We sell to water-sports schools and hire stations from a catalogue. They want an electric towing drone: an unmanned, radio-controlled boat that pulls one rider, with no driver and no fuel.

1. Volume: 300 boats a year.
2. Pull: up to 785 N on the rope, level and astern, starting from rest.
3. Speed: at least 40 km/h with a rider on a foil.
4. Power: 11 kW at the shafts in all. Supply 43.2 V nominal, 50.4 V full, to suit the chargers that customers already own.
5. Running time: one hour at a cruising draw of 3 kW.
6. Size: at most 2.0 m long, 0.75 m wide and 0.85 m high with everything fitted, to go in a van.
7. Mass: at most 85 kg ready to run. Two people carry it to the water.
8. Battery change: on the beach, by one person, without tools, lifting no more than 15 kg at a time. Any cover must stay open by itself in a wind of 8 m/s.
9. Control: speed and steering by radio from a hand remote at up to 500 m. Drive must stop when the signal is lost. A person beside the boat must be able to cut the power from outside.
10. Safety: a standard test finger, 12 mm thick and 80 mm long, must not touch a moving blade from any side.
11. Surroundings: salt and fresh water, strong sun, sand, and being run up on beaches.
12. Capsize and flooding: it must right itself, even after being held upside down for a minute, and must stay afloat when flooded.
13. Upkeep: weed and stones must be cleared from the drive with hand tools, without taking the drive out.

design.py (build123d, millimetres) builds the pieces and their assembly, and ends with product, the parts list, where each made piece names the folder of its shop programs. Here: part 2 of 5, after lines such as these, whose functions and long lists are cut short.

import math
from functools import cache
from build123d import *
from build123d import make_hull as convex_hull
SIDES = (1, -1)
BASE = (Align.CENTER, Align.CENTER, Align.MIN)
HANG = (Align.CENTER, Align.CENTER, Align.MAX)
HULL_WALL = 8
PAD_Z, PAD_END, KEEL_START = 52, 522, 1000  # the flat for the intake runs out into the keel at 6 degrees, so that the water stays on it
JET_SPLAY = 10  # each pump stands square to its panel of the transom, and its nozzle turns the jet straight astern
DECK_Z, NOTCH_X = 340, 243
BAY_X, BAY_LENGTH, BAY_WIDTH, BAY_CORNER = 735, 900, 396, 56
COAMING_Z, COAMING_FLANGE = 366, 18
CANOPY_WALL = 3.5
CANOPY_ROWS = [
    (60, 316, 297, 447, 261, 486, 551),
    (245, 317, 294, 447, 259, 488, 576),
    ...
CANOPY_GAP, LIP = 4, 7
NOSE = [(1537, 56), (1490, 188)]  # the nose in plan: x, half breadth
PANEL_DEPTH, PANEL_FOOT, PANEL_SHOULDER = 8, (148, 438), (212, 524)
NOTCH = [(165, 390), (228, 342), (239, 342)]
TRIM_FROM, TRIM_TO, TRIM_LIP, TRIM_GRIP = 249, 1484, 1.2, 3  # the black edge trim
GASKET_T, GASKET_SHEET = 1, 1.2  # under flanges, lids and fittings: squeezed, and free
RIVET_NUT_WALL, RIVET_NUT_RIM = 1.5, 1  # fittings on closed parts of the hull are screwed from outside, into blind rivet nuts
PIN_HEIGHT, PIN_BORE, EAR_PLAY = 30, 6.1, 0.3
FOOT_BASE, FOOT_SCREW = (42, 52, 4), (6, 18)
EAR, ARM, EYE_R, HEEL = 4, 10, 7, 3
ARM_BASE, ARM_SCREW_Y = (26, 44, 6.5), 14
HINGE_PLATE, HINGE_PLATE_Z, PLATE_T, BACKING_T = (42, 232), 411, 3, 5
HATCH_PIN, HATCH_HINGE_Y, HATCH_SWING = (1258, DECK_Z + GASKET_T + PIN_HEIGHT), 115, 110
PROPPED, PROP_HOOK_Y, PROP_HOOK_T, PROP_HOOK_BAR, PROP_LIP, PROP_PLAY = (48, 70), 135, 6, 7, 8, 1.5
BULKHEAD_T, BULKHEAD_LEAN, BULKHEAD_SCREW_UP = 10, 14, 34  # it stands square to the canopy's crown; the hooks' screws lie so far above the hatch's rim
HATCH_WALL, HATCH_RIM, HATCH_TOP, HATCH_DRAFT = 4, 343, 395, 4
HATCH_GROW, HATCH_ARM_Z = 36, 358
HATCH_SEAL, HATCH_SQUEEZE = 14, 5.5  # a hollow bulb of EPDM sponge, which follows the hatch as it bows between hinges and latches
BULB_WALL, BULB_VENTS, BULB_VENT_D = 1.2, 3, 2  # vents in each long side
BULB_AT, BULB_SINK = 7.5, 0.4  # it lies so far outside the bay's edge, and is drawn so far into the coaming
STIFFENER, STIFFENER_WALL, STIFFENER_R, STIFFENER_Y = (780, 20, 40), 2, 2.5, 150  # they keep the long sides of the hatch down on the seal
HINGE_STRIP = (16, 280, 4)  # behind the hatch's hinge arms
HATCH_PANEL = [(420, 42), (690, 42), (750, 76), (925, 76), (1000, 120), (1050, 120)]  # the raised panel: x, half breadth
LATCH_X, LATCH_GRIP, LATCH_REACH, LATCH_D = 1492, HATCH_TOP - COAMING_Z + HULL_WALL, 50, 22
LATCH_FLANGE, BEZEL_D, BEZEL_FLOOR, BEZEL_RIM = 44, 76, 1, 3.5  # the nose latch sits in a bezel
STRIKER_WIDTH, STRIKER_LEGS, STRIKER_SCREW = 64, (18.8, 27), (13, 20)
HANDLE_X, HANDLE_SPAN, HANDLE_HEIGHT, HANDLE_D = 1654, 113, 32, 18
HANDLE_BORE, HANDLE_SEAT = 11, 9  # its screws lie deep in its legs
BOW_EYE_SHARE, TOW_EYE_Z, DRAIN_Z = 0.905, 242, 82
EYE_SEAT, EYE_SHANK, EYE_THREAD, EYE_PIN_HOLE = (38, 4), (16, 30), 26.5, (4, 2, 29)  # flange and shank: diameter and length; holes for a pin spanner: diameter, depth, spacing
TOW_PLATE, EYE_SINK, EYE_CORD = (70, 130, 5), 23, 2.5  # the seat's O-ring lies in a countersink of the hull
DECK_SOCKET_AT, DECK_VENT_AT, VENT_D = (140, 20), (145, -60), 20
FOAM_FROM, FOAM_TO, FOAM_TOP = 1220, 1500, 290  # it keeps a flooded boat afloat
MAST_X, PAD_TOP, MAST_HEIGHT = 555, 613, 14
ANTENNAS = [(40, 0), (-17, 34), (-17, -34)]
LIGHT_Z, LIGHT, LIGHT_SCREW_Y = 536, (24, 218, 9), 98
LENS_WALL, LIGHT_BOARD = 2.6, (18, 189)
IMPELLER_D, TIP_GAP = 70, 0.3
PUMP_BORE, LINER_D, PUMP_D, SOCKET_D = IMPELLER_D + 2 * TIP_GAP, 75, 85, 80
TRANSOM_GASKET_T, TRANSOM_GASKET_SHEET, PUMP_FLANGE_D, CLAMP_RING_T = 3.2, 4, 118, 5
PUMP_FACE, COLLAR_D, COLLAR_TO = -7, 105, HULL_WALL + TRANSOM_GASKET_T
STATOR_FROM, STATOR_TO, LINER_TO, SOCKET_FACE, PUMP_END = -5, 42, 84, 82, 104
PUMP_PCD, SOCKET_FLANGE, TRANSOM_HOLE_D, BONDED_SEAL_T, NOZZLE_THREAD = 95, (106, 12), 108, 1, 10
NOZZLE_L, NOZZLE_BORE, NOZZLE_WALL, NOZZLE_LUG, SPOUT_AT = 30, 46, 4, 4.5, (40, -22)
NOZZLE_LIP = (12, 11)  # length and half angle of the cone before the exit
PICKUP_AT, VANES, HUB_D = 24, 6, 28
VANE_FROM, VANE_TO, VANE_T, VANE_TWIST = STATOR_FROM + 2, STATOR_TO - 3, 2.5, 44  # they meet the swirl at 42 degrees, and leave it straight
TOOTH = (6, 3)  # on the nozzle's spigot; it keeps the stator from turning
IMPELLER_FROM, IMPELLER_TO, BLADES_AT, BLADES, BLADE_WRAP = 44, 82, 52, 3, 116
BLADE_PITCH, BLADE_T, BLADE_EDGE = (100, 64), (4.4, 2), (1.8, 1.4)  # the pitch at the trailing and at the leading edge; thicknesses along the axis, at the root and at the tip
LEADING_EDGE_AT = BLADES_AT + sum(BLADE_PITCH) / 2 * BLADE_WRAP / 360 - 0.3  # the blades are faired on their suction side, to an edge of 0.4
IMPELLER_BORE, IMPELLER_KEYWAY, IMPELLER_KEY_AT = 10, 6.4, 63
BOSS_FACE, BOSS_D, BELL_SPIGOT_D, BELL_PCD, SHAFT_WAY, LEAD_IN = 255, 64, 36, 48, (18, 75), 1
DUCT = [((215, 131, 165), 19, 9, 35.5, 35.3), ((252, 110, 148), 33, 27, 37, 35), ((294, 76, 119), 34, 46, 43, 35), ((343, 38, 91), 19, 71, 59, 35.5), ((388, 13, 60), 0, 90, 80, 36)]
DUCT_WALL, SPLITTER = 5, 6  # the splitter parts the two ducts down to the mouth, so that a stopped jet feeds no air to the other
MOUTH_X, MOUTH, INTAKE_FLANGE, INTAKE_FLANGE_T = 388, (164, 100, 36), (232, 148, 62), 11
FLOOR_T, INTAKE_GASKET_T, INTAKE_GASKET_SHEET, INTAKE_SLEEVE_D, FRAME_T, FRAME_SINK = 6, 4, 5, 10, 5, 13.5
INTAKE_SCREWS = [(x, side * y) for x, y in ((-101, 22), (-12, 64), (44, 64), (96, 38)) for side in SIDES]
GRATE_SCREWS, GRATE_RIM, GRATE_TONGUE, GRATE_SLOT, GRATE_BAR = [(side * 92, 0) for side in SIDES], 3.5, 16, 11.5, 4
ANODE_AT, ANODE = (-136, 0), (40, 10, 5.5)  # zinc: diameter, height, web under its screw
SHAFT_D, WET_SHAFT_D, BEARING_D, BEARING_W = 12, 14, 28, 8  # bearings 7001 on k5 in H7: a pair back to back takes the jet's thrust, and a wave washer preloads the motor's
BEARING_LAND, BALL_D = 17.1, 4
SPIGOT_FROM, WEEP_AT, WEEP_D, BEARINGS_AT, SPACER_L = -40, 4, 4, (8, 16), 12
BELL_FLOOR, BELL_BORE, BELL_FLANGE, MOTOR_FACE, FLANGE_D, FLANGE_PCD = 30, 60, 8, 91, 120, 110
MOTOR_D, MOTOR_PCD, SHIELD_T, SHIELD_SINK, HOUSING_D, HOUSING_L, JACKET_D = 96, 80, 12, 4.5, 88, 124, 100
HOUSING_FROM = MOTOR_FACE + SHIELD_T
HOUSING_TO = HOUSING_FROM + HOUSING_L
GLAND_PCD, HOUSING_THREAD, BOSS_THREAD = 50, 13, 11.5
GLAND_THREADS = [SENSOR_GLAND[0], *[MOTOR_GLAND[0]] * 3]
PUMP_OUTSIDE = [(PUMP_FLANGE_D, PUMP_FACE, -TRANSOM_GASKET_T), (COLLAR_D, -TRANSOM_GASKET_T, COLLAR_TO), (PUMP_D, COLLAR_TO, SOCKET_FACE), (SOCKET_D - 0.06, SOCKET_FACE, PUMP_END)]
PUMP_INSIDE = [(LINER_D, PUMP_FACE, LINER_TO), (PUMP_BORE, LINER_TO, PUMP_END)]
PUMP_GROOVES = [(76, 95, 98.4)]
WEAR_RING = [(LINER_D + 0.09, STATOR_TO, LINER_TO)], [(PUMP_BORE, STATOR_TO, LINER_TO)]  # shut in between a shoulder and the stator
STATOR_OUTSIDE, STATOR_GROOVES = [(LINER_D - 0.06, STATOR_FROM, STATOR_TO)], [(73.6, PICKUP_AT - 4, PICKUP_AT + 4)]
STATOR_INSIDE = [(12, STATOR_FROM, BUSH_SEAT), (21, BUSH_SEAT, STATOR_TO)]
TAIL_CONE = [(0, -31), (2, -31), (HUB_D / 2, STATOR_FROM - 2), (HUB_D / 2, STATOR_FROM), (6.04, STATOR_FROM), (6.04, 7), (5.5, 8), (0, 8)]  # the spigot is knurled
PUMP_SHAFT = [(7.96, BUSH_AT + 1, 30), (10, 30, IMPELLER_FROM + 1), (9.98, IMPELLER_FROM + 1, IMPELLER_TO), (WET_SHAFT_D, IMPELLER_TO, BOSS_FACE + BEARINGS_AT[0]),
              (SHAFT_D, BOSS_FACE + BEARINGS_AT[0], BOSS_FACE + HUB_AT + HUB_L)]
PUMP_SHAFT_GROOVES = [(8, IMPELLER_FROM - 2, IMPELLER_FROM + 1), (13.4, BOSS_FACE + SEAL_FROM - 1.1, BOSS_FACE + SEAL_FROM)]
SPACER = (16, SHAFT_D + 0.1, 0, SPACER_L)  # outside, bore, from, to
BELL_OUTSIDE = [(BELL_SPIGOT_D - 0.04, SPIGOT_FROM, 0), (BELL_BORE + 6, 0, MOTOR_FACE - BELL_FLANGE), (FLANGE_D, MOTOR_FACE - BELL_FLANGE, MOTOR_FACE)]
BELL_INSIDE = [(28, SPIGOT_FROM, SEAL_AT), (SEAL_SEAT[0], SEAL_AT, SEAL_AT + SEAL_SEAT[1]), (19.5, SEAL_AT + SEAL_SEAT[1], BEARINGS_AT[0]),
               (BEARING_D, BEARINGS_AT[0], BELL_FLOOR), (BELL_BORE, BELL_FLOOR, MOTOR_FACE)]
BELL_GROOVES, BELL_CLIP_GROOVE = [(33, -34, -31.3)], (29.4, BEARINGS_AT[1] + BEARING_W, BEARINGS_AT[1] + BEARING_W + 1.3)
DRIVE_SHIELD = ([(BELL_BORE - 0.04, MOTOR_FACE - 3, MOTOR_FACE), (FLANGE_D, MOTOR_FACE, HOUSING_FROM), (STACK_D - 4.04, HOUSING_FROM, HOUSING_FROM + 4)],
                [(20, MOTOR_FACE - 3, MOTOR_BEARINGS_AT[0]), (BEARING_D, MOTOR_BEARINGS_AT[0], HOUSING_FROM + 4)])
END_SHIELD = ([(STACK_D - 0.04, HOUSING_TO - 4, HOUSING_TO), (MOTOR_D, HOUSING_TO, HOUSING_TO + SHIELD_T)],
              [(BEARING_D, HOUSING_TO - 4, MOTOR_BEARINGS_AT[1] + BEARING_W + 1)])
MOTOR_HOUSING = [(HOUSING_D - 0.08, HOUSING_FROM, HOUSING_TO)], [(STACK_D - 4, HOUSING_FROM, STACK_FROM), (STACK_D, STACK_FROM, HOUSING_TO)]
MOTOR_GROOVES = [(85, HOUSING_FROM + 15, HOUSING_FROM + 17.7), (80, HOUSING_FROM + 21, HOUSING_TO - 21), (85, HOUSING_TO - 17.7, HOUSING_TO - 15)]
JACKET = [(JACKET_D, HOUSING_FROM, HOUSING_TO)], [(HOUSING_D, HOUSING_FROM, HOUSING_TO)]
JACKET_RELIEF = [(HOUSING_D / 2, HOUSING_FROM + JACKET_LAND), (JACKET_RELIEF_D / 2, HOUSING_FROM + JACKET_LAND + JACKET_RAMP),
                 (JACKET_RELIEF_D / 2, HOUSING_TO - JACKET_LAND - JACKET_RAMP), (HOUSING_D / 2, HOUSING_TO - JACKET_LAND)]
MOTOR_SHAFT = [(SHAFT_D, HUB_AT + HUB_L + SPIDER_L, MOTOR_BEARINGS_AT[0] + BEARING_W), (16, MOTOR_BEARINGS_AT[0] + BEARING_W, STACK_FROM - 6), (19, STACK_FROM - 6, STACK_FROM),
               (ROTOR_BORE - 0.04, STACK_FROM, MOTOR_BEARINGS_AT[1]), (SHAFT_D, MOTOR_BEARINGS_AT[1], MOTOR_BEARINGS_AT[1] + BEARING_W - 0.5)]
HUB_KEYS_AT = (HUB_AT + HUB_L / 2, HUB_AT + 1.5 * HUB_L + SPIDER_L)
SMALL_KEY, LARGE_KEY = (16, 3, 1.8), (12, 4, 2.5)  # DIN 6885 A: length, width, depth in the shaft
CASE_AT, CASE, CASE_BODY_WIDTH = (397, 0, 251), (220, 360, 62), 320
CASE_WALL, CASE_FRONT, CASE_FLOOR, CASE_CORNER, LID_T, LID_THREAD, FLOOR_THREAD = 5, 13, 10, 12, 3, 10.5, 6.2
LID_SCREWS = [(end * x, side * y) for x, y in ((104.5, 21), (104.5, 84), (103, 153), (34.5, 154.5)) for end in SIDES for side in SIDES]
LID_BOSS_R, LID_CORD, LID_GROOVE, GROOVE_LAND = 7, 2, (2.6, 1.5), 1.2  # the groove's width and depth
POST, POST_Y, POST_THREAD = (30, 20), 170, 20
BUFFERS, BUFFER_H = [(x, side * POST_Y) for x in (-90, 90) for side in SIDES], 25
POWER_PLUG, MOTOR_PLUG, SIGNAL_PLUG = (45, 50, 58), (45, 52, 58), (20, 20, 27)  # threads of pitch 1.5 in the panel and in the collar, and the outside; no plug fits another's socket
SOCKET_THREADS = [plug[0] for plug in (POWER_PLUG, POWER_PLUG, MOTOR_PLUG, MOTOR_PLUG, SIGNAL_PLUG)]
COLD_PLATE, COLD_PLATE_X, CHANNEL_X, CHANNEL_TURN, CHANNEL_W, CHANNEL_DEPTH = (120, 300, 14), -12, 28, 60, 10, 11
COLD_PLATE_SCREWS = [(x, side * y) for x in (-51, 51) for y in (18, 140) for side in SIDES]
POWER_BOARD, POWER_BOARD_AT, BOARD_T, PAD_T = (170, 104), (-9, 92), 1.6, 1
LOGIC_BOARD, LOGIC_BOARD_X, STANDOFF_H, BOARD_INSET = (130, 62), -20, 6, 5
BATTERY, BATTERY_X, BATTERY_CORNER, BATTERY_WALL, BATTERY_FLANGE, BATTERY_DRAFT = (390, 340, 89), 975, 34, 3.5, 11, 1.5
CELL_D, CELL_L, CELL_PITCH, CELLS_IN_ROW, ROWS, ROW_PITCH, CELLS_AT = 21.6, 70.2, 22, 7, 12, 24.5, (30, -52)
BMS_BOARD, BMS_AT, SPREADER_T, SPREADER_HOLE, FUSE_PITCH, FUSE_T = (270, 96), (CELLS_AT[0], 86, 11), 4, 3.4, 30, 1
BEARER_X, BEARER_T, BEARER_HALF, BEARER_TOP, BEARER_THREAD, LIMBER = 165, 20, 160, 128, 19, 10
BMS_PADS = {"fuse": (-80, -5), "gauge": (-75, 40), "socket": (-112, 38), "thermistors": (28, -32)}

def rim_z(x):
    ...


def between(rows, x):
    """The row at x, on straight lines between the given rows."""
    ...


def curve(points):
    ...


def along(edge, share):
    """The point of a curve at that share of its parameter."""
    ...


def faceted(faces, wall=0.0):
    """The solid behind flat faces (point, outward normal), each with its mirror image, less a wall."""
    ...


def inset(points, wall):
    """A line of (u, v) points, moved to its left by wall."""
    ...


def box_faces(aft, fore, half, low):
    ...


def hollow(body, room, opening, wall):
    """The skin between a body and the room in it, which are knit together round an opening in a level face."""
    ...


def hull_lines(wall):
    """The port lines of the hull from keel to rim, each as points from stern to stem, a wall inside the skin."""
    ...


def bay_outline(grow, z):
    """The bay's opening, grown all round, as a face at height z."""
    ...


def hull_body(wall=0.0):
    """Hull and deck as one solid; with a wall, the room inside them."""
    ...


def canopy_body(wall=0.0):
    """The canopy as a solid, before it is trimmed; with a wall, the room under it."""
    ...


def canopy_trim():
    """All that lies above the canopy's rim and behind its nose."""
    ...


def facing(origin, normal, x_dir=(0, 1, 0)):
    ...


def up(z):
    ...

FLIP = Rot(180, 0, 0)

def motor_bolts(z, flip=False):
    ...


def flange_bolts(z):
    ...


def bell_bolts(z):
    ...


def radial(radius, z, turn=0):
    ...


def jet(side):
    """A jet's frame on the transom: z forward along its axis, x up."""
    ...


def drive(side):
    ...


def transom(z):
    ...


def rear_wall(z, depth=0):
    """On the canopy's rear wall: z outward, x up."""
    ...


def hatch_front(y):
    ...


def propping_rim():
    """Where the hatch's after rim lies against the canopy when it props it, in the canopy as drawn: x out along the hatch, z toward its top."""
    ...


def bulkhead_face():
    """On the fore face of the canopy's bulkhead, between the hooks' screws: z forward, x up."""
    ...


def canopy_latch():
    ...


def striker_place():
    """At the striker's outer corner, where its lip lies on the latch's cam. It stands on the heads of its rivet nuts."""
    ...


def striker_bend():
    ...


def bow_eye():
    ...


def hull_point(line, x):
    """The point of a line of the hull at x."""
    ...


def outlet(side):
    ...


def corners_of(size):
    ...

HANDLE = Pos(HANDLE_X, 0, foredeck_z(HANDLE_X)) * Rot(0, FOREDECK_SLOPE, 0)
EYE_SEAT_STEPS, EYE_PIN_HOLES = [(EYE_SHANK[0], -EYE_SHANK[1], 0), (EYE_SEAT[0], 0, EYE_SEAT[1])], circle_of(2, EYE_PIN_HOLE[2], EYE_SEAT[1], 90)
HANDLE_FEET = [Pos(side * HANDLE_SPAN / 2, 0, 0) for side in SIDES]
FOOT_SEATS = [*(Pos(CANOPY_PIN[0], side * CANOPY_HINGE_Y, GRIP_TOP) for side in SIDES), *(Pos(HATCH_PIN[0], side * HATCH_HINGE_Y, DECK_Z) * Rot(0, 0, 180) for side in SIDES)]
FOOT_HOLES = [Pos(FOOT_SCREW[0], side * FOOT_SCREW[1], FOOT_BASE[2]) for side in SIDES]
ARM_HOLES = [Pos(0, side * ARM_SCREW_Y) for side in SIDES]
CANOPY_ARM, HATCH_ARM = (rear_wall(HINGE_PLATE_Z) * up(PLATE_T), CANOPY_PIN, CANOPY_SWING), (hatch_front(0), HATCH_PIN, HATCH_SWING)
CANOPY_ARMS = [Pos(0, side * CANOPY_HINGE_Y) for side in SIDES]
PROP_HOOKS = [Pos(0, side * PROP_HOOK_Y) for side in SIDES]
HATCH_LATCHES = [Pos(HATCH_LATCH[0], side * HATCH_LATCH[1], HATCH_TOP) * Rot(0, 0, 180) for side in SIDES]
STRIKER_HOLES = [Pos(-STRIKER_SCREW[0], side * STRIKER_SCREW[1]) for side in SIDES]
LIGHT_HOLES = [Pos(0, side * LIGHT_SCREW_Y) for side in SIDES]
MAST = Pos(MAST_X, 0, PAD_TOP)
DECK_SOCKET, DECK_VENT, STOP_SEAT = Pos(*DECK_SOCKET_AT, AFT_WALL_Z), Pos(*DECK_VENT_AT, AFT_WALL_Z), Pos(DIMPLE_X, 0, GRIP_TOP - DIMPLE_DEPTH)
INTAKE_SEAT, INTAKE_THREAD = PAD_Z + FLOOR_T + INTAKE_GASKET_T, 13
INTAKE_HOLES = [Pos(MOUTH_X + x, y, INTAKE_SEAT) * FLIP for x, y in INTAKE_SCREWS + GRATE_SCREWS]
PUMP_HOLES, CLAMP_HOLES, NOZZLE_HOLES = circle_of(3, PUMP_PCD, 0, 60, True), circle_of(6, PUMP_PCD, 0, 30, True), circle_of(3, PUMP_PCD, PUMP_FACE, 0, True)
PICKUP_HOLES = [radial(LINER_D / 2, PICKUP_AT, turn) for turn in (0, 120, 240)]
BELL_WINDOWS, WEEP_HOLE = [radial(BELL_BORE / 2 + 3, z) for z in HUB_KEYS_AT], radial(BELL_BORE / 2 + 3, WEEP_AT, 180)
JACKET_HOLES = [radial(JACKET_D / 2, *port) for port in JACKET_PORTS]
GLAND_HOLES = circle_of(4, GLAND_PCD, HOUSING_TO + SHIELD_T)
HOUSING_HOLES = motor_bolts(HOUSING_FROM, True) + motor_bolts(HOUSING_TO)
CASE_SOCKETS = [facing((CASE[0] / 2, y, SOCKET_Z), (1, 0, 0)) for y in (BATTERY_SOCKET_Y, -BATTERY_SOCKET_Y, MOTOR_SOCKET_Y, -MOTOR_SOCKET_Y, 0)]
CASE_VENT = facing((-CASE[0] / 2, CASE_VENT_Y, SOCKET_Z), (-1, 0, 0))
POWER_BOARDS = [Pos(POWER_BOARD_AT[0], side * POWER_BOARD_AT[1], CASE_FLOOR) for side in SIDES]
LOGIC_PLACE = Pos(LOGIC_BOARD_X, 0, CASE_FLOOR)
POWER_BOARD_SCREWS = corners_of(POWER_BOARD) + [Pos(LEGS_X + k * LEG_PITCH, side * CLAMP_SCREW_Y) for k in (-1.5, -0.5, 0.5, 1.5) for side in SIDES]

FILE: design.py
FUSE_TERMINALS = [Pos(*BMS_PADS["fuse"]) * Pos(0, side * FUSE_PITCH / 2) for side in SIDES]
LID_PLACE = up(BATTERY[2]) * FLIP
CELLS_Z = (BATTERY[2] - CELL_L) / 2
HOLDERS = [Pos(BATTERY_X, 0, BEARER_TOP) * Rot(0, 0, turn) for turn in (180, 0)]


# ---- Hull, canopy and hatch
def rivet_nut_seats():
    """Those of thread M6: under the hinge feet, the bow handle and the striker."""
    return [*(seat * at * up(-FOOT_BASE[2]) for seat in FOOT_SEATS for at in FOOT_HOLES), *(HANDLE * at for at in HANDLE_FEET),
            *(striker_place() * at * up(-GASKET_T) for at in STRIKER_HOLES)]


def hull_holes():
    """Place on the outer face, and diameter."""
    return [*((jet(side) * FLIP, TRANSOM_HOLE_D) for side in SIDES), *((at * up(INTAKE_SEAT - PAD_Z), INTAKE_SLEEVE_D + 0.2) for at in INTAKE_HOLES),
            *((outlet(side), 10.5) for side in SIDES), *((at, 6 + 2 * RIVET_NUT_WALL) for at in rivet_nut_seats()), (bow_eye(), 8 + 2 * RIVET_NUT_WALL),
            (transom(DRAIN_Z), 16.5), (DECK_SOCKET, SIGNAL_PLUG[0] + 0.5), (DECK_VENT, VENT_D + 0.5)]


def canopy_holes():
    return [*((rear_wall(HINGE_PLATE_Z) * arm * at, 6.6) for arm in CANOPY_ARMS for at in ARM_HOLES), *((rear_wall(LIGHT_Z, PANEL_DEPTH) * at, 3.4) for at in LIGHT_HOLES),
            (rear_wall(LIGHT_Z, PANEL_DEPTH), 6), *((MAST * Pos(*at), 8.5) for at in ANTENNAS), (canopy_latch(), LATCH_D + 0.5)]


def hatch_holes():
    return [*((hatch_front(side * HATCH_HINGE_Y) * at, 6.6) for side in SIDES for at in ARM_HOLES), *((at, LATCH_D + 0.5) for at in HATCH_LATCHES)]


def bores(holes, wall):
    return [Solid.make_cylinder(d / 2, wall + 3, Plane(place * up(-wall - 1.5))) for place, d in holes]


def mouth_outline(z):
    with BuildSketch(Plane((MOUTH_X, 0, z))) as outline:
        RectangleRounded(*MOUTH)
    return outline.sketch.face()


def seat_outline(z):
    with BuildSketch(Plane((MOUTH_X, 0, z))) as outline:
        RectangleRounded(*INTAKE_FLANGE)
        offset(amount=1)
    return outline.sketch.face()


def make_hull():
    """Hull and deck are one moulding."""
    with BuildPart() as hull:
        add(hollow(hull_body(), hull_body(HULL_WALL), bay_outline(0, COAMING_Z), HULL_WALL))
        extrude(mouth_outline(PAD_Z - 1), amount=HULL_WALL + 2, mode=Mode.SUBTRACT)
        extrude(seat_outline(PAD_Z + FLOOR_T), amount=HULL_WALL, mode=Mode.SUBTRACT)
        add(bores([*hull_holes(), (STOP_SEAT, 16)], HULL_WALL), mode=Mode.SUBTRACT)  # M16 x 1.5 for the stop button
        with Locations(transom(TOW_EYE_Z)):
            CounterSinkHole(EYE_SHANK[0] / 2 + 0.1, EYE_SINK / 2, HULL_WALL + 1, 90)
    return hull.part


def make_bow_foam():
    """A block that is poured in the bow, and shrinks a few tenths off the hull as it cures."""
    with BuildPart() as foam:
        add(hull_body(HULL_WALL))
        add(faceted([((FOAM_FROM, 0, 0), (-1, 0, 0)), ((FOAM_TO, 0, 0), (1, 0, 0)), ((0, 0, FOAM_TOP), (0, 0, 1))]), mode=Mode.INTERSECT)
    return foam.part


@cache
def make_canopy():
    room = canopy_body(CANOPY_WALL) & faceted(box_faces(0, NOSE[0][0] + 1.5, 400, NOTCH[-1][1] - 20))
    with BuildPart() as canopy:
        add(hollow(canopy_body(), room, Face(Wire.make_circle(2, Plane(MAST * Pos(*ANTENNAS[0])))), CANOPY_WALL))
        add(canopy_trim(), mode=Mode.INTERSECT)
        add(bores(canopy_holes(), CANOPY_WALL), mode=Mode.SUBTRACT)
    return canopy.part


def make_edge_trim(side=1):
    rims, sections = curve([row[:3] for row in CANOPY_ROWS]), []
    for k in range(13):
        x = TRIM_FROM + k * (TRIM_TO - TRIM_FROM) / 12
        share = (x - CANOPY_ROWS[0][0]) / (CANOPY_ROWS[-1][0] - CANOPY_ROWS[0][0])
        way = along(rims, share + 1e-3) - along(rims, share - 1e-3)
        y, z, wall = along(rims, share).Y + 0.1, rim_z(x) + CANOPY_GAP, CANOPY_WALL * math.hypot(1, way.Y / way.X)
        outer, inner = TRIM_LIP, -wall - TRIM_LIP
        channel = [(0, TRIM_GRIP), (outer, TRIM_GRIP), (outer, -CANOPY_GAP), (inner, -CANOPY_GAP), (inner, TRIM_GRIP + 2), (-wall, TRIM_GRIP + 2), (-wall, 0), (0, 0)]
        sections.append(Wire.make_polygon([(x, side * (y + u), z + v) for u, v in channel]))
    with BuildPart() as trim:
        add(Solid.make_loft(sections))
    return trim.part


def end_trim(where):
    """The edge trim over those flat cut faces of the canopy that are picked by their middle and their normal."""
    canopy = make_canopy()
    with BuildPart() as trim:
        for face in canopy.faces().filter_by(GeomType.PLANE):
            if where(face.center(), normal := face.normal_at()):
                band = Face(face.outer_wire().offset_2d(TRIM_LIP)).moved(Pos(normal * -TRIM_GRIP))
                extrude(band, amount=TRIM_GRIP + CANOPY_GAP - 0.5, dir=normal)
        add(canopy, mode=Mode.SUBTRACT)
        split(bisect_by=Plane.XY.offset(DECK_Z + 1), keep=Keep.TOP)
    return trim.part


def make_aft_edge_trim():
    return end_trim(lambda middle, normal: middle.X < NOTCH[1][0] and middle.Z < NOTCH[0][1] and normal.Z < -0.5)


def make_nose_edge_trim():
    return end_trim(lambda middle, normal: middle.X > NOSE[1][0] and normal.X > 0.5 and abs(normal.Z) < 0.01)


@cache
def hatch_body(wall=0.0):
    """The hatch as a solid, before it is trimmed; with a wall, the room under it."""
    band, draft = COAMING_Z + HATCH_SEAL - HATCH_SQUEEZE + HATCH_WALL, math.tan(math.radians(HATCH_DRAFT))
    shoulder = HATCH_GROW - (band - HATCH_RIM) * draft
    line = inset([(HATCH_GROW + 15 * draft, HATCH_RIM - 15), (shoulder + 6 * draft, band - 6), (shoulder - 6, band), (0, band), (band - HATCH_TOP - 1, HATCH_TOP), (-50, HATCH_TOP)], wall)
    panel = [(HATCH_PANEL[0][0], 0), *HATCH_PANEL, (HATCH_PANEL[-1][0], 0)]
    rims = [inset(panel, by + wall * math.tan(math.radians(15)))[1:-1] for by in (-16, 0)]
    rims = [[(2 * x0 - x, 2 * y0 - y) for (x, y), (x0, y0) in zip(rim, HATCH_PANEL)] for rim in rims]
    with BuildPart() as body:
        add(Solid.make_loft([bay_outline(grow, z).outer_wire() for grow, z in line[:-1]], ruled=True))
        add(Solid.make_loft([Wire.make_polygon([(x, y, z - wall) for x, y in rim] + [(x, -y, z - wall) for x, y in rim[::-1]])
                             for rim, z in zip(rims, (HATCH_TOP - 1, HATCH_TOP + 8))], ruled=True))
        for level, radius in ((1, 6), (2, 16)):  # the band over the seal, and the top
            fillet(body.faces().filter_by(Plane.XY).sort_by(Axis.Z)[level].inner_wires()[0].edges(), radius + wall)
            fillet(body.faces().filter_by(Plane.XY).sort_by(Axis.Z)[level].outer_wire().edges(), 8 - wall)
    return body.part


def make_hatch():
    with BuildPart() as hatch:
        add(hatch_body())
        add(hatch_body(HATCH_WALL), mode=Mode.SUBTRACT)
        split(bisect_by=Plane.XY.offset(HATCH_RIM), keep=Keep.TOP)
        add(bores(hatch_holes(), HATCH_WALL), mode=Mode.SUBTRACT)
    return hatch.part


def hatch_seal_line():
    return Pos(-BAY_X, 0) * bay_outline(BULB_AT, 0).outer_wire()


def make_hatch_seal():
    """A ring of hollow profile about z = 0, drawn flattened as it sits. Holes on its dry side let its air out."""
    line, high = hatch_seal_line(), HATCH_SEAL - HATCH_SQUEEZE + BULB_SINK
    with BuildPart() as seal:
        with BuildSketch(Plane(line @ 0, x_dir=(0, 0, 1), z_dir=line % 0)):
            SlotCenterToCenter(math.pi * (HATCH_SEAL - high) / 2, high, rotation=90)
            offset(amount=-BULB_WALL, mode=Mode.SUBTRACT)
        sweep(path=line)
        with GridLocations(BAY_LENGTH / BULB_VENTS, 0, BULB_VENTS, 1):
            Cylinder(BULB_VENT_D / 2, BAY_WIDTH + 2 * BULB_AT, rotation=(90, 0, 0), mode=Mode.SUBTRACT)
    return seal.part


def make_hatch_stiffener():
    with BuildPart() as stiffener:
        with BuildSketch(Plane.YZ):
            RectangleRounded(*STIFFENER[1:], STIFFENER_R)
            offset(amount=-STIFFENER_WALL, mode=Mode.SUBTRACT)
        extrude(amount=STIFFENER[0] / 2, both=True)
    return stiffener.part


def make_hinge_strip():
    return flat_plate(HINGE_STRIP, HINGE_STRIP[2], 3, [Pos(0, side * HATCH_HINGE_Y) * at for side in SIDES for at in ARM_HOLES], 6.6)


# ---- Hinges, striker, handle, antenna base and light
def make_hinge_foot(drilled=True):
    """The pin lies over the origin. The web between the ears stops the arm's heel."""
    length, width, base = FOOT_BASE
    gap, front = ARM / 2 + EAR_PLAY, FOOT_SCREW[0] + length / 2
    with BuildPart() as foot:
        with BuildSketch():
            with Locations((FOOT_SCREW[0], 0)):
                RectangleRounded(length, width, 10)
        extrude(amount=base)
        with BuildSketch(Plane.XZ):
            with Locations((0, PIN_HEIGHT)):
                Circle(EYE_R)
            Polygon((front - length + 1, 1), (front - 1, 1), (front - 1, base), (front - length + 1, base), align=None)
            convex_hull()
        extrude(amount=gap + EAR, both=True)
        with BuildSketch(Plane.XZ):
            Polygon((-20, base), (HEEL, base), (HEEL, PIN_HEIGHT - 10.5), (HEEL + 3, PIN_HEIGHT - 12.5), (HEEL + 7, base), (30, base), (30, 50), (-20, 50), align=None)
        extrude(amount=gap, both=True, mode=Mode.SUBTRACT)
        with Locations(*FOOT_HOLES):
            Hole(3.3)
        if drilled:
            add(bores([(up(PIN_HEIGHT) * Rot(90, 0, 0) * up(gap + EAR), PIN_BORE)], 2 * (gap + EAR)), mode=Mode.SUBTRACT)
    return foot.part


def make_foot_gasket():
    return flat_plate(FOOT_BASE, GASKET_SHEET, 10, [(0, side * FOOT_SCREW[1]) for side in SIDES], rivet_nut_head(6) + 0.2)


def arm_eye(seat, pin):
    """The place of the pin's hole on the flank of an arm, in the frame of its seat."""
    return Pos(Plane(seat).to_local_coords(Vector(pin[0], 0, pin[1]))) * Rot(90, 0, 0) * up(ARM / 2)


def hinge_arm(seat, pin, swing, drilled=True):
    """The arm stands on z = 0, with x up. Its heel meets the foot's web when it has swung."""
    (length, width, base), (x, _, z) = ARM_BASE, arm_eye(seat, pin).position
    lean = math.degrees(math.asin(Plane(seat).z_dir.Z))
    with BuildPart() as arm:
        with BuildSketch():
            RectangleRounded(length, width, 6)
        extrude(amount=base)
        with BuildSketch(Plane.XZ):
            with Locations((x, z)):
                Circle(EYE_R)
            with Locations((1, base - 1)):
                Rectangle(length - 4, 2)
            convex_hull()
            with Locations(Pos(x, z) * Rot(0, 0, 180 + lean - swing)):
                Rectangle(EYE_R + 6, 2 * HEEL, align=(Align.MIN, Align.CENTER))
        extrude(amount=ARM / 2, both=True)
        if drilled:
            add(bores([(at * FLIP, 6) for at in ARM_HOLES], base), mode=Mode.SUBTRACT)  # M6
            add(bores([(arm_eye(seat, pin), PIN_BORE)], ARM), mode=Mode.SUBTRACT)
    return arm.part


def make_canopy_hinge_arm():
    return hinge_arm(*CANOPY_ARM)


def make_hatch_hinge_arm():
    return hinge_arm(*HATCH_ARM)


def make_prop_hook(drilled=True):
    """It stands on z = 0, with x up. The hatch's after wall bears on its seat, between a lip under the rim and a horn that leads it in."""
    (length, width, base), rim = ARM_BASE, bulkhead_face().inverse() * propping_rim()
    slot, span = HATCH_WALL + PROP_PLAY, COAMING_Z + HATCH_SEAL + HATCH_WALL - HATCH_RIM + PROP_LIP
    lip = [(-slot - 5, -PROP_HOOK_BAR), (-slot - 3, PROP_LIP), (-slot, PROP_LIP), (-slot, -0.2)]
    seat = [(0.05, -0.2), (0.05 - span * math.tan(math.radians(HATCH_DRAFT)), span)]
    horn = [(-18, span + 9), (-16, span + 13), (3, span + 6)]
    with BuildPart() as hook:
        with BuildSketch():
            RectangleRounded(length, width, 6)
        extrude(amount=base)
        with BuildSketch(Plane.XZ):
            Polygon(*[tuple((rim * Pos(x, 0, z)).position)[::2] for x, z in lip + seat + horn], (length / 2 - 2, base), (length / 2 - 2, 0), (-length / 2 - 2, 0), align=None)
        extrude(amount=PROP_HOOK_T / 2, both=True)
        if drilled:
            add(bores([(at * FLIP, 6) for at in ARM_HOLES], base), mode=Mode.SUBTRACT)  # M6
    return hook.part


def make_bulkhead():
    """Its upper edge follows the inside of the canopy, to which it is bonded. It hangs from z = 0, with x up."""
    inside = section(canopy_body(CANOPY_WALL), Plane(bulkhead_face())).moved(bulkhead_face().inverse())
    with BuildPart() as bulkhead:
        with BuildSketch():
            add(inside)
            with Locations((-ARM_BASE[0] / 2, 0)):
                Rectangle(200, 600, align=(Align.MIN, Align.CENTER), mode=Mode.INTERSECT)
            with Locations(*[hook * at for hook in PROP_HOOKS for at in ARM_HOLES]):
                Circle(3.3, mode=Mode.SUBTRACT)
        extrude(amount=-BULKHEAD_T)
    return bulkhead.part


def make_hinge_plate(size=HINGE_PLATE, thickness=PLATE_T):
    with BuildPart() as plate:
        with BuildSketch() as outline:
            Rectangle(*size)
            fillet(outline.vertices().group_by(Axis.X)[-1], 16)
            fillet(outline.vertices().group_by(Axis.X)[0], 3)
            with Locations(*[arm * at for arm in CANOPY_ARMS for at in ARM_HOLES]):
                Circle(3.3, mode=Mode.SUBTRACT)
        extrude(amount=thickness)
    return plate.part


def make_backing_plate():
    return make_hinge_plate((HINGE_PLATE[0] - 6, HINGE_PLATE[1] - 12), BACKING_T)


def bezel_lines():
    """Outside and inside, as (radius, z) from the top down."""
    recess, hole = LATCH_FLANGE / 2 + 0.2, LATCH_D / 2 + 0.25
    return [(recess + 5, BEZEL_RIM), (BEZEL_D / 2, BEZEL_FLOOR), (BEZEL_D / 2, 0)], [(recess, BEZEL_RIM), (recess, BEZEL_FLOOR), (hole, BEZEL_FLOOR), (hole, 0)]


def make_latch_bezel():
    outside, inside = bezel_lines()
    return revolved(outside + inside[::-1])


def make_striker():
    """One leg lies on z = 0 and points down -x; the lip leans over the latch's cam."""
    (leg, lip), turn = STRIKER_LEGS, math.radians(striker_bend())
    outside = [(-leg, 0), (0, 0), (lip * math.cos(turn), lip * math.sin(turn))]
    inside = inset(outside, PLATE_T)
    with BuildPart() as striker:
        with BuildSketch(Plane.XZ) as section:
            Polygon(*outside, *inside[::-1], align=None)
            fillet(section.vertices().sort_by_distance((*inside[1], 0))[0], PLATE_T)
            fillet(section.vertices().sort_by_distance((0, 0, 0))[0], 2 * PLATE_T)
        extrude(amount=STRIKER_WIDTH / 2, both=True)
        with Locations(*STRIKER_HOLES):
            Cylinder(3.3, 2 * PLATE_T + 1, mode=Mode.SUBTRACT)
    return striker.part


def make_bow_handle(drilled=True):
    half = HANDLE_SPAN / 2
    with BuildPart() as handle:
        with BuildLine(Plane.XZ):
            FilletPolyline((-half, 0), (-half, HANDLE_HEIGHT), (half, HANDLE_HEIGHT), (half, 0), radius=13)
        with BuildSketch(Plane((-half, 0, 0))):
            Circle(HANDLE_D / 2)
        sweep()
        if drilled:
            with Locations(*[at * up(HANDLE_HEIGHT + HANDLE_D / 2) for at in HANDLE_FEET]):
                CounterBoreHole(3.3, HANDLE_BORE / 2, HANDLE_HEIGHT + HANDLE_D / 2 - HANDLE_SEAT)
    return handle.part


def make_handle_gasket():
    return sleeve(HANDLE_D, rivet_nut_head(6) + 0.2, 0, GASKET_SHEET)


def make_eye_gasket():
    return sleeve(20, rivet_nut_head(8) + 0.2, 0, GASKET_SHEET)


def make_outlet_gasket():
    return sleeve(15, 10.2, 0, GASKET_SHEET)


def make_drain_gasket():
    return sleeve(30, 16.2, 0, GASKET_SHEET)


def make_tow_plate(tapped=True):
    return flat_plate(TOW_PLATE, TOW_PLATE[2], 12, [(0, 0)] * tapped, EYE_SHANK[0])  # M16 x 1.5


def make_eye_seat():
    with BuildPart() as seat:
        add(turned(EYE_SEAT_STEPS))
        add(blind_hole(up(EYE_SEAT[1]), 8, EYE_THREAD), mode=Mode.SUBTRACT)
        add([drilled_hole(at, *EYE_PIN_HOLE[:2]) for at in EYE_PIN_HOLES], mode=Mode.SUBTRACT)
    return seat.part


def mast_outline(shrink, z):
    with BuildSketch(Plane.XY.offset(z)) as outline:
        Polygon((80, 0), (-29, 68), (-29, -68), align=None)
        fillet(outline.vertices(), 14)
        offset(amount=-shrink)
    return outline.sketch.face()


def make_antenna_base():
    with BuildPart() as base:
        loft([mast_outline(0.5, 0), mast_outline(1.5, MAST_HEIGHT - 1), mast_outline(4, MAST_HEIGHT + 3)], ruled=True)
        loft([mast_outline(8, MAST_HEIGHT), mast_outline(6, MAST_HEIGHT + 3)], mode=Mode.SUBTRACT)
        loft([mast_outline(3, 0), mast_outline(3.8, MAST_HEIGHT - 2.5)], mode=Mode.SUBTRACT)
        with Locations(*ANTENNAS):
            Cone(6, 6.5, MAST_HEIGHT - 1, align=BASE)
            with Locations(up(MAST_HEIGHT - 1)):
                Cone(6.5, 6.2, 4.5, align=BASE)
            Cone(4.4, 4.15, MAST_HEIGHT + 3.5, align=BASE, mode=Mode.SUBTRACT)
    return base.part


def make_light_lens():
    width, length, height = LIGHT
    with BuildPart() as lens:
        with BuildSketch():
            SlotOverall(length, width, rotation=90)
        extrude(amount=height, taper=3)
        fillet(lens.edges().group_by(Axis.Z)[-1], 3)
        with BuildSketch():
            SlotOverall(length - 2 * LENS_WALL, width - 2 * LENS_WALL, rotation=90)
        extrude(amount=height - LENS_WALL, taper=3, mode=Mode.SUBTRACT)
        with Locations(*[(side * 6, y, BOARD_T) for side in SIDES for y in (-65, 0, 65)]):  # pegs hold the board down
            Cone(1, 1.2, height - BOARD_T - 2, align=BASE)
        with Locations(*LIGHT_HOLES):
            Cone(3, 3.2, height - 2, align=BASE)
            Cone(1.22, 1.15, height - 2, align=BASE, mode=Mode.SUBTRACT)
    return lens.part


def make_light_gasket():
    with BuildPart() as gasket:
        with BuildSketch():
            SlotOverall(LIGHT[1], LIGHT[0], rotation=90)
            Circle(3, mode=Mode.SUBTRACT)
            with Locations(*LIGHT_HOLES):
                Circle(1.7, mode=Mode.SUBTRACT)
        extrude(amount=GASKET_SHEET)
    return gasket.part


def flat_plate(size, thickness, corner, holes=(), d=3.2):
    with BuildPart() as plate:
        with BuildSketch():
            RectangleRounded(*size[:2], corner)
            if holes:
                with Locations(*holes):
                    Circle(d / 2, mode=Mode.SUBTRACT)
        extrude(amount=thickness)
    return plate.part


def make_light_board():
    return flat_plate(LIGHT_BOARD, BOARD_T, 2)


# ---- Turned pieces
def outline_of(steps, inside=False, edge=0.5):
    """Steps (diameter, from, to) as (radius, z) points along rising z, with a lead-in on each outer corner."""
    points, way = [], -1 if inside else 1
    for k, (d, start, end) in enumerate(steps):
        drops = [way * (d - steps[j][0]) / 2 if 0 <= j < len(steps) else 9 for j in (k - 1, k + 1)]
        first, last = (edge if drop > edge + 0.5 else 0 for drop in drops)
        points += [(d / 2 - way * first, start), (d / 2, start + first)][not first:] + [(d / 2, end - last), (d / 2 - way * last, end)][: 1 + bool(last)]
    return points


def revolved(points):
    with BuildPart() as part:
        with BuildSketch(Plane.XZ):
            Polygon(*points, align=None)
        revolve(axis=Axis.Z)
    return part.part


def sleeve(outer, inner, start, end):
    return revolved([(inner / 2, start), (outer / 2, start), (outer / 2, end), (inner / 2, end)])


def turned(outside, inside=(), grooves=()):
    line = outline_of(outside)
    with BuildPart() as part:
        add(revolved([(0, line[0][1]), *line, (0, line[-1][1])]))
        if inside:
            bore = outline_of(inside, True)
            if inside[-1][2] < outside[-1][2]:
                bore[-2:] = [(inside[-1][0] / 2, inside[-1][2])]
            add(revolved([(0, bore[0][1]), *bore, (0, bore[-1][1])]), mode=Mode.SUBTRACT)
        for d, start, end in grooves:
            add(sleeve(200, d, start, end), mode=Mode.SUBTRACT)
    return part.part


TAP_DRILL = {3: (2.5, 0.5), 4: (3.3, 0.7), 5: (4.2, 0.8), 6: (5.0, 1.0), 8: (6.8, 1.25)}  # ISO metric: drill and pitch


def blind_hole(place, thread, depth):
    """A tapped hole down the -z of a place, drilled two pitches deeper."""
    core, pitch = TAP_DRILL[thread]
    end = depth + 2 * pitch
    return revolved([(0, 0), (0, -end - 0.3 * core), (core / 2, -end), (core / 2, -depth), (thread / 2, -depth), (thread / 2, 0)]).moved(place)


def drilled_hole(place, d, depth):
    return revolved([(0, 0), (0, -depth - 0.3 * d), (d / 2, -depth), (d / 2, 0)]).moved(place)

def keyway(key, shaft_d, z):
    length, width, depth = key
    with BuildPart() as slot:
        with BuildSketch(Plane(radial(shaft_d / 2 - depth, z))):
            SlotOverall(length, width)
        extrude(amount=width)
    return slot.part


# ---- Pumps
def make_pump_housing():
    with BuildPart() as housing:
        add(turned(PUMP_OUTSIDE, PUMP_INSIDE, PUMP_GROOVES))
        add(bores([(up(PUMP_FACE) * at, 5.5) for at in PUMP_HOLES + CLAMP_HOLES], COLLAR_TO - PUMP_FACE), mode=Mode.SUBTRACT)
        add([blind_hole(at, 5, NOZZLE_THREAD) for at in NOZZLE_HOLES], mode=Mode.SUBTRACT)
        add(bores([(radial(PUMP_D / 2, PICKUP_AT), 8)], 6), mode=Mode.SUBTRACT)  # M8 x 1 for the cooling water
    return housing.part


def make_transom_gasket():
    return sleeve(PUMP_FLANGE_D, COLLAR_D + 0.2, 0, TRANSOM_GASKET_SHEET)


def make_clamp_ring(drilled=True):
    with BuildPart() as ring:
        add(sleeve(PUMP_FLANGE_D, PUMP_D + 0.6, 0, CLAMP_RING_T))
        if drilled:
            add(bores([(at, 5.5) for at in PUMP_HOLES] + [(at, 5) for at in CLAMP_HOLES], CLAMP_RING_T), mode=Mode.SUBTRACT)  # M5
    return ring.part


def make_wear_ring():
    return turned(*WEAR_RING)


def vane(behind=False):
    """The first vane, which turns against the swirl toward its leading edge; or all that lies under its middle line."""
    sections, inner, outer = [], HUB_D / 2 - 0.75, PUMP_BORE / 2 + 0.75
    for k in range(7):
        place = up(VANE_FROM + (VANE_TO - VANE_FROM) * k / 6) * Rot(0, 0, 180 / VANES - VANE_TWIST * (k / 6) ** 2)
        back = VANE_TWIST * ((k / 6) ** 2 - 1) - 8
        corners = [Pos(inner, 0), Pos(outer, 0), *(Rot(0, 0, back * j / 3) * Pos(outer + 1, 0) for j in (1, 2, 3)), Rot(0, 0, back) * Pos(inner, 0)] if behind else [
            Pos(inner, -VANE_T / 2), Pos(outer, -VANE_T / 2), Pos(outer, VANE_T / 2), Pos(inner, VANE_T / 2)]
        sections.append(Wire.make_polygon([(place * corner).position for corner in corners]))
    return Solid.make_loft(sections)


def stator_blank(stock=0.0):
    start, end = STATOR_FROM - stock, STATOR_TO + stock
    with BuildPart() as stator:
        add(sleeve(STATOR_OUTSIDE[0][0] + 2 * stock, PUMP_BORE, start, end))
        with Locations(up(start)):
            Cylinder(HUB_D / 2, end - start, align=BASE)
        add([vane().rotate(Axis.Z, 360 * k / VANES) for k in range(VANES)])
        with Locations((PUMP_BORE / 2, 0, STATOR_FROM + TOOTH[1] + 0.6)):
            Box(12, TOOTH[0] + 0.6, 8, align=HANG, mode=Mode.SUBTRACT)
    return stator.part


def make_pump_stator():
    with BuildPart() as stator:
        add(stator_blank())
        add(turned(STATOR_OUTSIDE, STATOR_INSIDE, STATOR_GROOVES), mode=Mode.INTERSECT)
        add(bores([(at, 4) for at in PICKUP_HOLES], 2.5), mode=Mode.SUBTRACT)  # they feed the cooling groove
    return stator.part


def make_tail_cone():
    return revolved(TAIL_CONE)


def blade_band(reach=IMPELLER_D / 2 + 2, behind=False):
    """The first blade, a right-hand helix that thins toward its tip and both its edges; or all that lies behind its middle line."""
    sections = []
    for k in range(9):
        pitch = BLADE_PITCH[0] + (BLADE_PITCH[1] - BLADE_PITCH[0]) * k / 16  # the mean, from the trailing edge to here
        turn, z = math.radians(BLADE_WRAP * k / 8), BLADES_AT + pitch * BLADE_WRAP / 360 * k / 8
        root, tip = ((edge + (full - edge) * math.sin(math.pi * k / 8)) / 2 for full, edge in zip(BLADE_T, BLADE_EDGE))
        corners = [(9, -20), (reach, -20), (reach, z), (9, z)] if behind else [(9, z - root), (reach, z - tip), (reach, z + tip), (9, z + root)]
        sections.append(Wire.make_polygon([(r * math.cos(turn), r * math.sin(turn), h) for r, h in corners]))
    return Solid.make_loft(sections)


def impeller_blank(stock=0.0):
    with BuildPart() as impeller:
        add([blade_band().rotate(Axis.Z, 360 * k / BLADES) for k in range(BLADES)])
        Cylinder(IMPELLER_D / 2 + stock, 2 * LEADING_EDGE_AT, mode=Mode.INTERSECT)
        add(revolved([(0, IMPELLER_FROM), (HUB_D / 2 - 1, IMPELLER_FROM), (HUB_D / 2 - 1, IMPELLER_TO - 5), (9, IMPELLER_TO), (0, IMPELLER_TO)]))
    return impeller.part


def make_impeller():
    with BuildPart() as impeller:
        add(impeller_blank())
        Cylinder(IMPELLER_BORE / 2, 4 * IMPELLER_TO, mode=Mode.SUBTRACT)
        Box(IMPELLER_KEYWAY, SMALL_KEY[1], 4 * IMPELLER_TO, align=(Align.MIN, Align.CENTER, Align.CENTER), mode=Mode.SUBTRACT)
    return impeller.part


def nozzle_exit(side):
    """In the jet's frame, with z toward the bow."""
    return up(PUMP_FACE) * Rot(side * JET_SPLAY, 0, 0) * up(-NOZZLE_L)


def nozzle_cone(side, wall):
    """The way from the stator to the exit, grown by a wall."""
    (lip, angle), exit_ = NOZZLE_LIP, nozzle_exit(side)
    rings = [(up(PUMP_FACE), PUMP_BORE / 2 + 1.5 * wall), (exit_ * up(lip), NOZZLE_BORE / 2 + lip * math.tan(math.radians(angle)) + wall), (exit_, NOZZLE_BORE / 2 + wall)]
    return Solid.make_loft([Wire.make_circle(radius, Plane(place)) for place, radius in rings], ruled=True)


def nozzle_blank(side):
    with BuildPart() as nozzle:
        add(nozzle_cone(side, NOZZLE_WALL))
        for k, at in enumerate(NOZZLE_HOLES):
            with BuildSketch(Plane(at)):
                Circle(6.2)
                Rectangle(24, 12.4, align=(Align.MAX, Align.CENTER))
            extrude(amount=21 if k else NOZZLE_LUG)
        with Locations((SPOUT_AT[0], 0, PUMP_FACE)):
            Box(16, 10, PUMP_FACE - SPOUT_AT[1] + 6, align=(Align.MAX, Align.CENTER, Align.MAX))
        add(nozzle_cone(side, 0), mode=Mode.SUBTRACT)
        add(sleeve(LINER_D - 0.6, PUMP_BORE, PUMP_FACE, STATOR_FROM))
        add(sleeve(LINER_D - 0.6, PUMP_BORE, STATOR_FROM, STATOR_FROM + TOOTH[1]) & Solid.make_box(LINER_D, TOOTH[0], 20, Plane((0, -TOOTH[0] / 2, -10))))
        with Locations(*[at * up(NOZZLE_LUG) for at in NOZZLE_HOLES[1:]]):
            Cylinder(4.6, 30, align=BASE, mode=Mode.SUBTRACT)
        with Locations(*NOZZLE_HOLES):
            Cylinder(2.75, 2 * NOZZLE_LUG + 1, mode=Mode.SUBTRACT)
    return nozzle.part


def make_nozzle(side=1):
    with BuildPart() as nozzle:
        add(nozzle_blank(side))
        add(bores([(radial(*SPOUT_AT), 5)], 15), mode=Mode.SUBTRACT)  # M5
    return nozzle.part


def make_starboard_nozzle():
    return make_nozzle(-1)


def make_pump_shaft():
    with BuildPart() as shaft:
        add(turned(PUMP_SHAFT, (), PUMP_SHAFT_GROOVES))
        add([keyway(SMALL_KEY, 10, IMPELLER_KEY_AT), keyway(LARGE_KEY, SHAFT_D, BOSS_FACE + HUB_KEYS_AT[0])], mode=Mode.SUBTRACT)
    return shaft.part


def duct(side, wall):
    """One arm of the intake, from its pump down to the mouth, grown by a wall."""
    sections = [Wire([Edge.make_ellipse(PUMP_BORE / 2 + wall + 0.01, PUMP_BORE / 2 + wall, Plane(jet(1) * up(z)))]) for z in (PUMP_END + 1,)]
    for centre, turn, dip, high, wide in DUCT:
        plane = Plane(Pos(*centre) * Rot(0, 0, -turn) * Rot(0, dip, 0) * facing((0, 0, 0), (1, 0, 0), (0, 0, 1)))
        sections.append(Wire([Edge.make_ellipse(high + wall, wide + wall, plane)]))
    arm = Solid.make_loft(sections)
    return arm if side > 0 else arm.mirror(Plane.XZ)


def waterway(side):
    """The rooms of one side of the intake as it is cast, which run out past its socket."""
    return [duct(side, 0).split(Plane((0, side * SPLITTER / 2, 0), z_dir=(0, side, 0))), sleeve(PUMP_BORE + 2, 0, SOCKET_FACE - 30, PUMP_END + 3).moved(jet(side))]


def intake_blank(stock=0.0):
    """The casting, with stock on the faces that are machined."""
    boss = [(0, SPIGOT_FROM - 30), (12, SPIGOT_FROM - 30), (23, SPIGOT_FROM - 4), (23, -26), (BOSS_D / 2, -17), (BOSS_D / 2, stock), (0, stock)]
    rim, back = SOCKET_FLANGE[0] / 2, SOCKET_FACE + SOCKET_FLANGE[1]
    socket = [(0, SOCKET_FACE - stock), (rim, SOCKET_FACE - stock), (rim, back), (SOCKET_D / 2 + 6, back + 1), (SOCKET_D / 2 + 6, PUMP_END + 6), (PUMP_BORE / 2, PUMP_END + 16), (0, PUMP_END + 16)]
    with BuildPart() as intake:
        add([duct(side, DUCT_WALL) for side in SIDES])
        with BuildSketch(Plane((MOUTH_X, 0, INTAKE_SEAT - 4))):
            RectangleRounded(*INTAKE_FLANGE)
        extrude(amount=INTAKE_FLANGE_T + 4)
        with Locations(*[(MOUTH_X + x, y, INTAKE_SEAT + 2) for x, y in INTAKE_SCREWS + GRATE_SCREWS]):
            Cone(8, 7, INTAKE_THREAD + 5, align=BASE)
        add([revolved(socket).moved(jet(side)) for side in SIDES])
        for room in waterway(1) + waterway(-1):
            add(room, mode=Mode.SUBTRACT)
        with BuildSketch(Plane((MOUTH_X, 0, INTAKE_SEAT - 4))):  # a lip round the mouth, so that the flange bears on the whole width of its gasket
            RectangleRounded(*INTAKE_FLANGE)
            RectangleRounded(*MOUTH, mode=Mode.SUBTRACT)
        extrude(amount=DUCT_WALL + 4)
        add([revolved(boss).moved(drive(side)) for side in SIDES])
        split(bisect_by=Plane.XY.offset(INTAKE_SEAT - stock), keep=Keep.TOP)
    return intake.part


def led_in(place, d, depth):
    """A bore down the -z of a place, with a lead-in for an O-ring."""
    return revolved([(0, -depth), (d / 2, -depth), (d / 2, -LEAD_IN), (d / 2 + LEAD_IN + 1, 1), (0, 1)]).moved(place)


def make_intake():
    threads = [blind_hole(drive(side) * at, 5, BOSS_THREAD) for side in SIDES for at in bell_bolts(0)] + [blind_hole(at, 6, INTAKE_THREAD) for at in INTAKE_HOLES]
    with BuildPart() as intake:
        add(intake_blank())
        for side in SIDES:
            add(led_in(jet(side) * up(SOCKET_FACE) * FLIP, SOCKET_D, PUMP_END + 1 - SOCKET_FACE), mode=Mode.SUBTRACT)
            add(bores([(jet(side) * up(SOCKET_FACE) * at, 5) for at in PUMP_HOLES], SOCKET_FLANGE[1]), mode=Mode.SUBTRACT)  # M5
            add(led_in(drive(side), BELL_SPIGOT_D, 1 - SPIGOT_FROM), mode=Mode.SUBTRACT)
            add(sleeve(SHAFT_WAY[0], 0, -SHAFT_WAY[1], 0).moved(drive(side)), mode=Mode.SUBTRACT)
        add(threads, mode=Mode.SUBTRACT)
    return intake.part


def make_intake_gasket():
    with BuildPart() as gasket:
        add(flat_plate(INTAKE_FLANGE, INTAKE_GASKET_SHEET, INTAKE_FLANGE[2], INTAKE_SCREWS + GRATE_SCREWS, INTAKE_SLEEVE_D))
        with BuildSketch():
            RectangleRounded(*MOUTH)
        extrude(amount=INTAKE_GASKET_SHEET, mode=Mode.SUBTRACT)
    return gasket.part


def grate_outline(grow):
    with BuildSketch() as outline:
        RectangleRounded(*MOUTH)
        offset(amount=GRATE_RIM + grow)
        SlotCenterPoint((0, 0), GRATE_SCREWS[0], GRATE_TONGUE + 2 * grow)
    return outline.sketch


def make_intake_frame(drilled=True):
    """It lies on z = 0 with its wet face up, and carries the anode."""
    with BuildPart() as frame:
        with BuildSketch():
            RectangleRounded(*INTAKE_FLANGE)
            SlotCenterPoint((ANODE_AT[0] / 2, 0), ANODE_AT, ANODE[0])
            add(grate_outline(0.5), mode=Mode.SUBTRACT)
        extrude(amount=FRAME_T)
        if drilled:
            with Locations(*[(*at, FRAME_T) for at in INTAKE_SCREWS]):
                CounterSinkHole(3.3, FRAME_SINK / 2, counter_sink_angle=90)
            with Locations((*ANODE_AT, FRAME_T)):
                Hole(2)  # M4
    return frame.part


def make_grate():
    """It lies flush in the frame, and comes off by two screws of its own."""
    with BuildPart() as grate:
        with BuildSketch():
            add(grate_outline(0))
            for k in range(3):
                with Locations(*[(0, side * ((SPLITTER + GRATE_SLOT) / 2 + k * (GRATE_SLOT + GRATE_BAR))) for side in SIDES]):
                    SlotOverall(MOUTH[0] - 8 * k * k, GRATE_SLOT, mode=Mode.SUBTRACT)
            with Locations(*GRATE_SCREWS):
                Circle(3.3, mode=Mode.SUBTRACT)
        extrude(amount=FRAME_T)
    return grate.part


# ---- Drives
def make_bell_housing():
    with BuildPart() as bell:
        add(turned(BELL_OUTSIDE, BELL_INSIDE, BELL_GROOVES))
        add(sleeve(BELL_CLIP_GROOVE[0], 1, *BELL_CLIP_GROOVE[1:]), mode=Mode.SUBTRACT)
        add(bores([(at, 5.5) for at in bell_bolts(BELL_FLOOR)], BELL_FLOOR), mode=Mode.SUBTRACT)
        add(bores([(at, 5) for at in flange_bolts(MOTOR_FACE)], BELL_FLANGE), mode=Mode.SUBTRACT)  # M5
        add(bores([(WEEP_HOLE, WEEP_D)], BELL_BORE / 2 - 5), mode=Mode.SUBTRACT)  # what passes the seal drains here, short of the bearings
        add(bores([(at, 10) for at in BELL_WINDOWS], 3), mode=Mode.SUBTRACT)  # a key reaches the coupling's set screws
    return bell.part


def make_bearing_inner_ring():  # with its balls as one ring
    with BuildPart() as ring:
        add(sleeve(BEARING_LAND, SHAFT_D, 0, BEARING_W))
        with Locations((0, 0, BEARING_W / 2)):
            Torus((SHAFT_D + BEARING_D) / 4, BALL_D / 2)
    return ring.part


def make_bearing_outer_ring():  # with its seals
    with BuildPart() as ring:
        add(sleeve(BEARING_D, BEARING_LAND + 0.6, 0, BEARING_W))
        with Locations((0, 0, BEARING_W / 2)):
            Torus((SHAFT_D + BEARING_D) / 4, BALL_D / 2 + 0.1, mode=Mode.SUBTRACT)
    return ring.part


def make_bearing_spacer():
    return sleeve(*SPACER)


def make_drive_shield():
    with BuildPart() as shield:
        add(turned(*DRIVE_SHIELD))
        add(bores([(at, 5.5) for at in flange_bolts(HOUSING_FROM)], SHIELD_T), mode=Mode.SUBTRACT)
        with Locations(*motor_bolts(MOTOR_FACE, True)):
            CounterBoreHole(2.25, 4, SHIELD_SINK)
    return shield.part


def make_end_shield():
    with BuildPart() as shield:
        add(turned(*END_SHIELD))
        add(bores([(at, 4.5) for at in motor_bolts(HOUSING_TO + SHIELD_T)], SHIELD_T), mode=Mode.SUBTRACT)
        add(bores(zip(GLAND_HOLES, GLAND_THREADS), SHIELD_T + 4), mode=Mode.SUBTRACT)
    return shield.part


def make_motor_housing():
    with BuildPart() as housing:
        add(turned(*MOTOR_HOUSING, MOTOR_GROOVES))
        add([blind_hole(at, 4, HOUSING_THREAD) for at in HOUSING_HOLES], mode=Mode.SUBTRACT)
    return housing.part


def make_water_jacket():
    with BuildPart() as jacket:
        add(turned(*JACKET))
        add(revolved(JACKET_RELIEF), mode=Mode.SUBTRACT)
        add(bores([(at, 8) for at in JACKET_HOLES], 5), mode=Mode.SUBTRACT)  # M8 x 1
    return jacket.part


def make_motor_shaft():
    with BuildPart() as shaft:
        add(turned(MOTOR_SHAFT))
        add(keyway(LARGE_KEY, SHAFT_D, HUB_KEYS_AT[1]), mode=Mode.SUBTRACT)
    return shaft.part


# ---- Controller
def post_section():
    """The post across the boat, from its top down to the hull's bottom: (y, z) about its top."""
    inner, outer = (hull_point(line, CASE_AT[0]) for line in hull_lines(HULL_WALL)[3:5])
    top, half = CASE_AT[2] - BUFFER_H, POST[1] / 2
    foot = [between([(inner.Y, inner.Z), (outer.Y, outer.Z)], POST_Y + y)[1] - top + 0.05 for y in (-half, half)]
    return [(-half, 0), (-half, round(foot[0], 2)), (half, round(foot[1], 2)), (half, 0)]


def make_post():
    with BuildPart() as post:
        with BuildSketch(Plane.YZ):
            Polygon(*post_section(), align=None)
        extrude(amount=POST[0] / 2, both=True)
        add(blind_hole(up(0), 6, POST_THREAD), mode=Mode.SUBTRACT)
    return post.part


def case_room():
    with BuildSketch() as room:
        with Locations(((CASE_WALL - CASE_FRONT) / 2, 0)):
            Rectangle(CASE[0] - CASE_WALL - CASE_FRONT, CASE_BODY_WIDTH - 2 * CASE_WALL)
        with Locations(*LID_SCREWS):
            Circle(LID_BOSS_R, mode=Mode.SUBTRACT)
        offset(amount=-7)
        offset(amount=7)
    return room.sketch


def lid_groove_line():
    return case_room().face().outer_wire().offset_2d(GROOVE_LAND + LID_GROOVE[0] / 2)


def seal_groove(line, size):
    """A groove (width, depth) along a closed line, down from z = 0."""
    return Solid.extrude(Face(line.offset_2d(size[0] / 2), [line.offset_2d(-size[0] / 2)]), (0, 0, -size[1]))


def make_cord(line, d):
    """A spliced ring of round cord, drawn free, on the floor of its groove."""
    return Solid.sweep(Face(Wire.make_circle(d / 2, Plane(line @ 0, z_dir=line % 0))), line)


def case_floor_holes():
    """Place and thread. All are blind, so that no water gets in."""
    return [*((Pos(COLD_PLATE_X + x, y) * FLIP, 4) for x, y in COLD_PLATE_SCREWS), *((board * at, 3) for board in POWER_BOARDS for at in POWER_BOARD_SCREWS),
            *((LOGIC_PLACE * at, 3) for at in corners_of(LOGIC_BOARD))]


def make_controller_case():
    with BuildPart() as case:
        add(flat_plate(CASE, CASE_FLOOR, CASE_CORNER, BUFFERS, 6.6))
        with BuildSketch():
            RectangleRounded(CASE[0], CASE_BODY_WIDTH, CASE_CORNER)
        extrude(amount=CASE[2])
        extrude(case_room().moved(up(CASE_FLOOR)), amount=CASE[2], mode=Mode.SUBTRACT)
        add([blind_hole(Pos(x, y, CASE[2]), 4, LID_THREAD) for x, y in LID_SCREWS], mode=Mode.SUBTRACT)
        add([blind_hole(at, size, FLOOR_THREAD) for at, size in case_floor_holes()], mode=Mode.SUBTRACT)
        add(bores(zip(CASE_SOCKETS, SOCKET_THREADS), CASE_FRONT) + bores([(CASE_VENT, VENT_D)], CASE_WALL), mode=Mode.SUBTRACT)
        add(seal_groove(lid_groove_line(), LID_GROOVE).moved(up(CASE[2])), mode=Mode.SUBTRACT)
    return case.part


def make_controller_lid():
    return flat_plate((CASE[0], CASE_BODY_WIDTH), LID_T, CASE_CORNER, LID_SCREWS, 4.5)


def channel_line(side):
    """A cooling channel, from one port round to the other."""
    end = side * (COLD_PLATE[1] / 2 - 14)
    with BuildLine() as line:
        FilletPolyline((-CHANNEL_X, end), (-CHANNEL_X, side * (CHANNEL_TURN - 10)), (CHANNEL_X, side * (CHANNEL_TURN - 10)), (CHANNEL_X, end), radius=20)
    return line.wire()
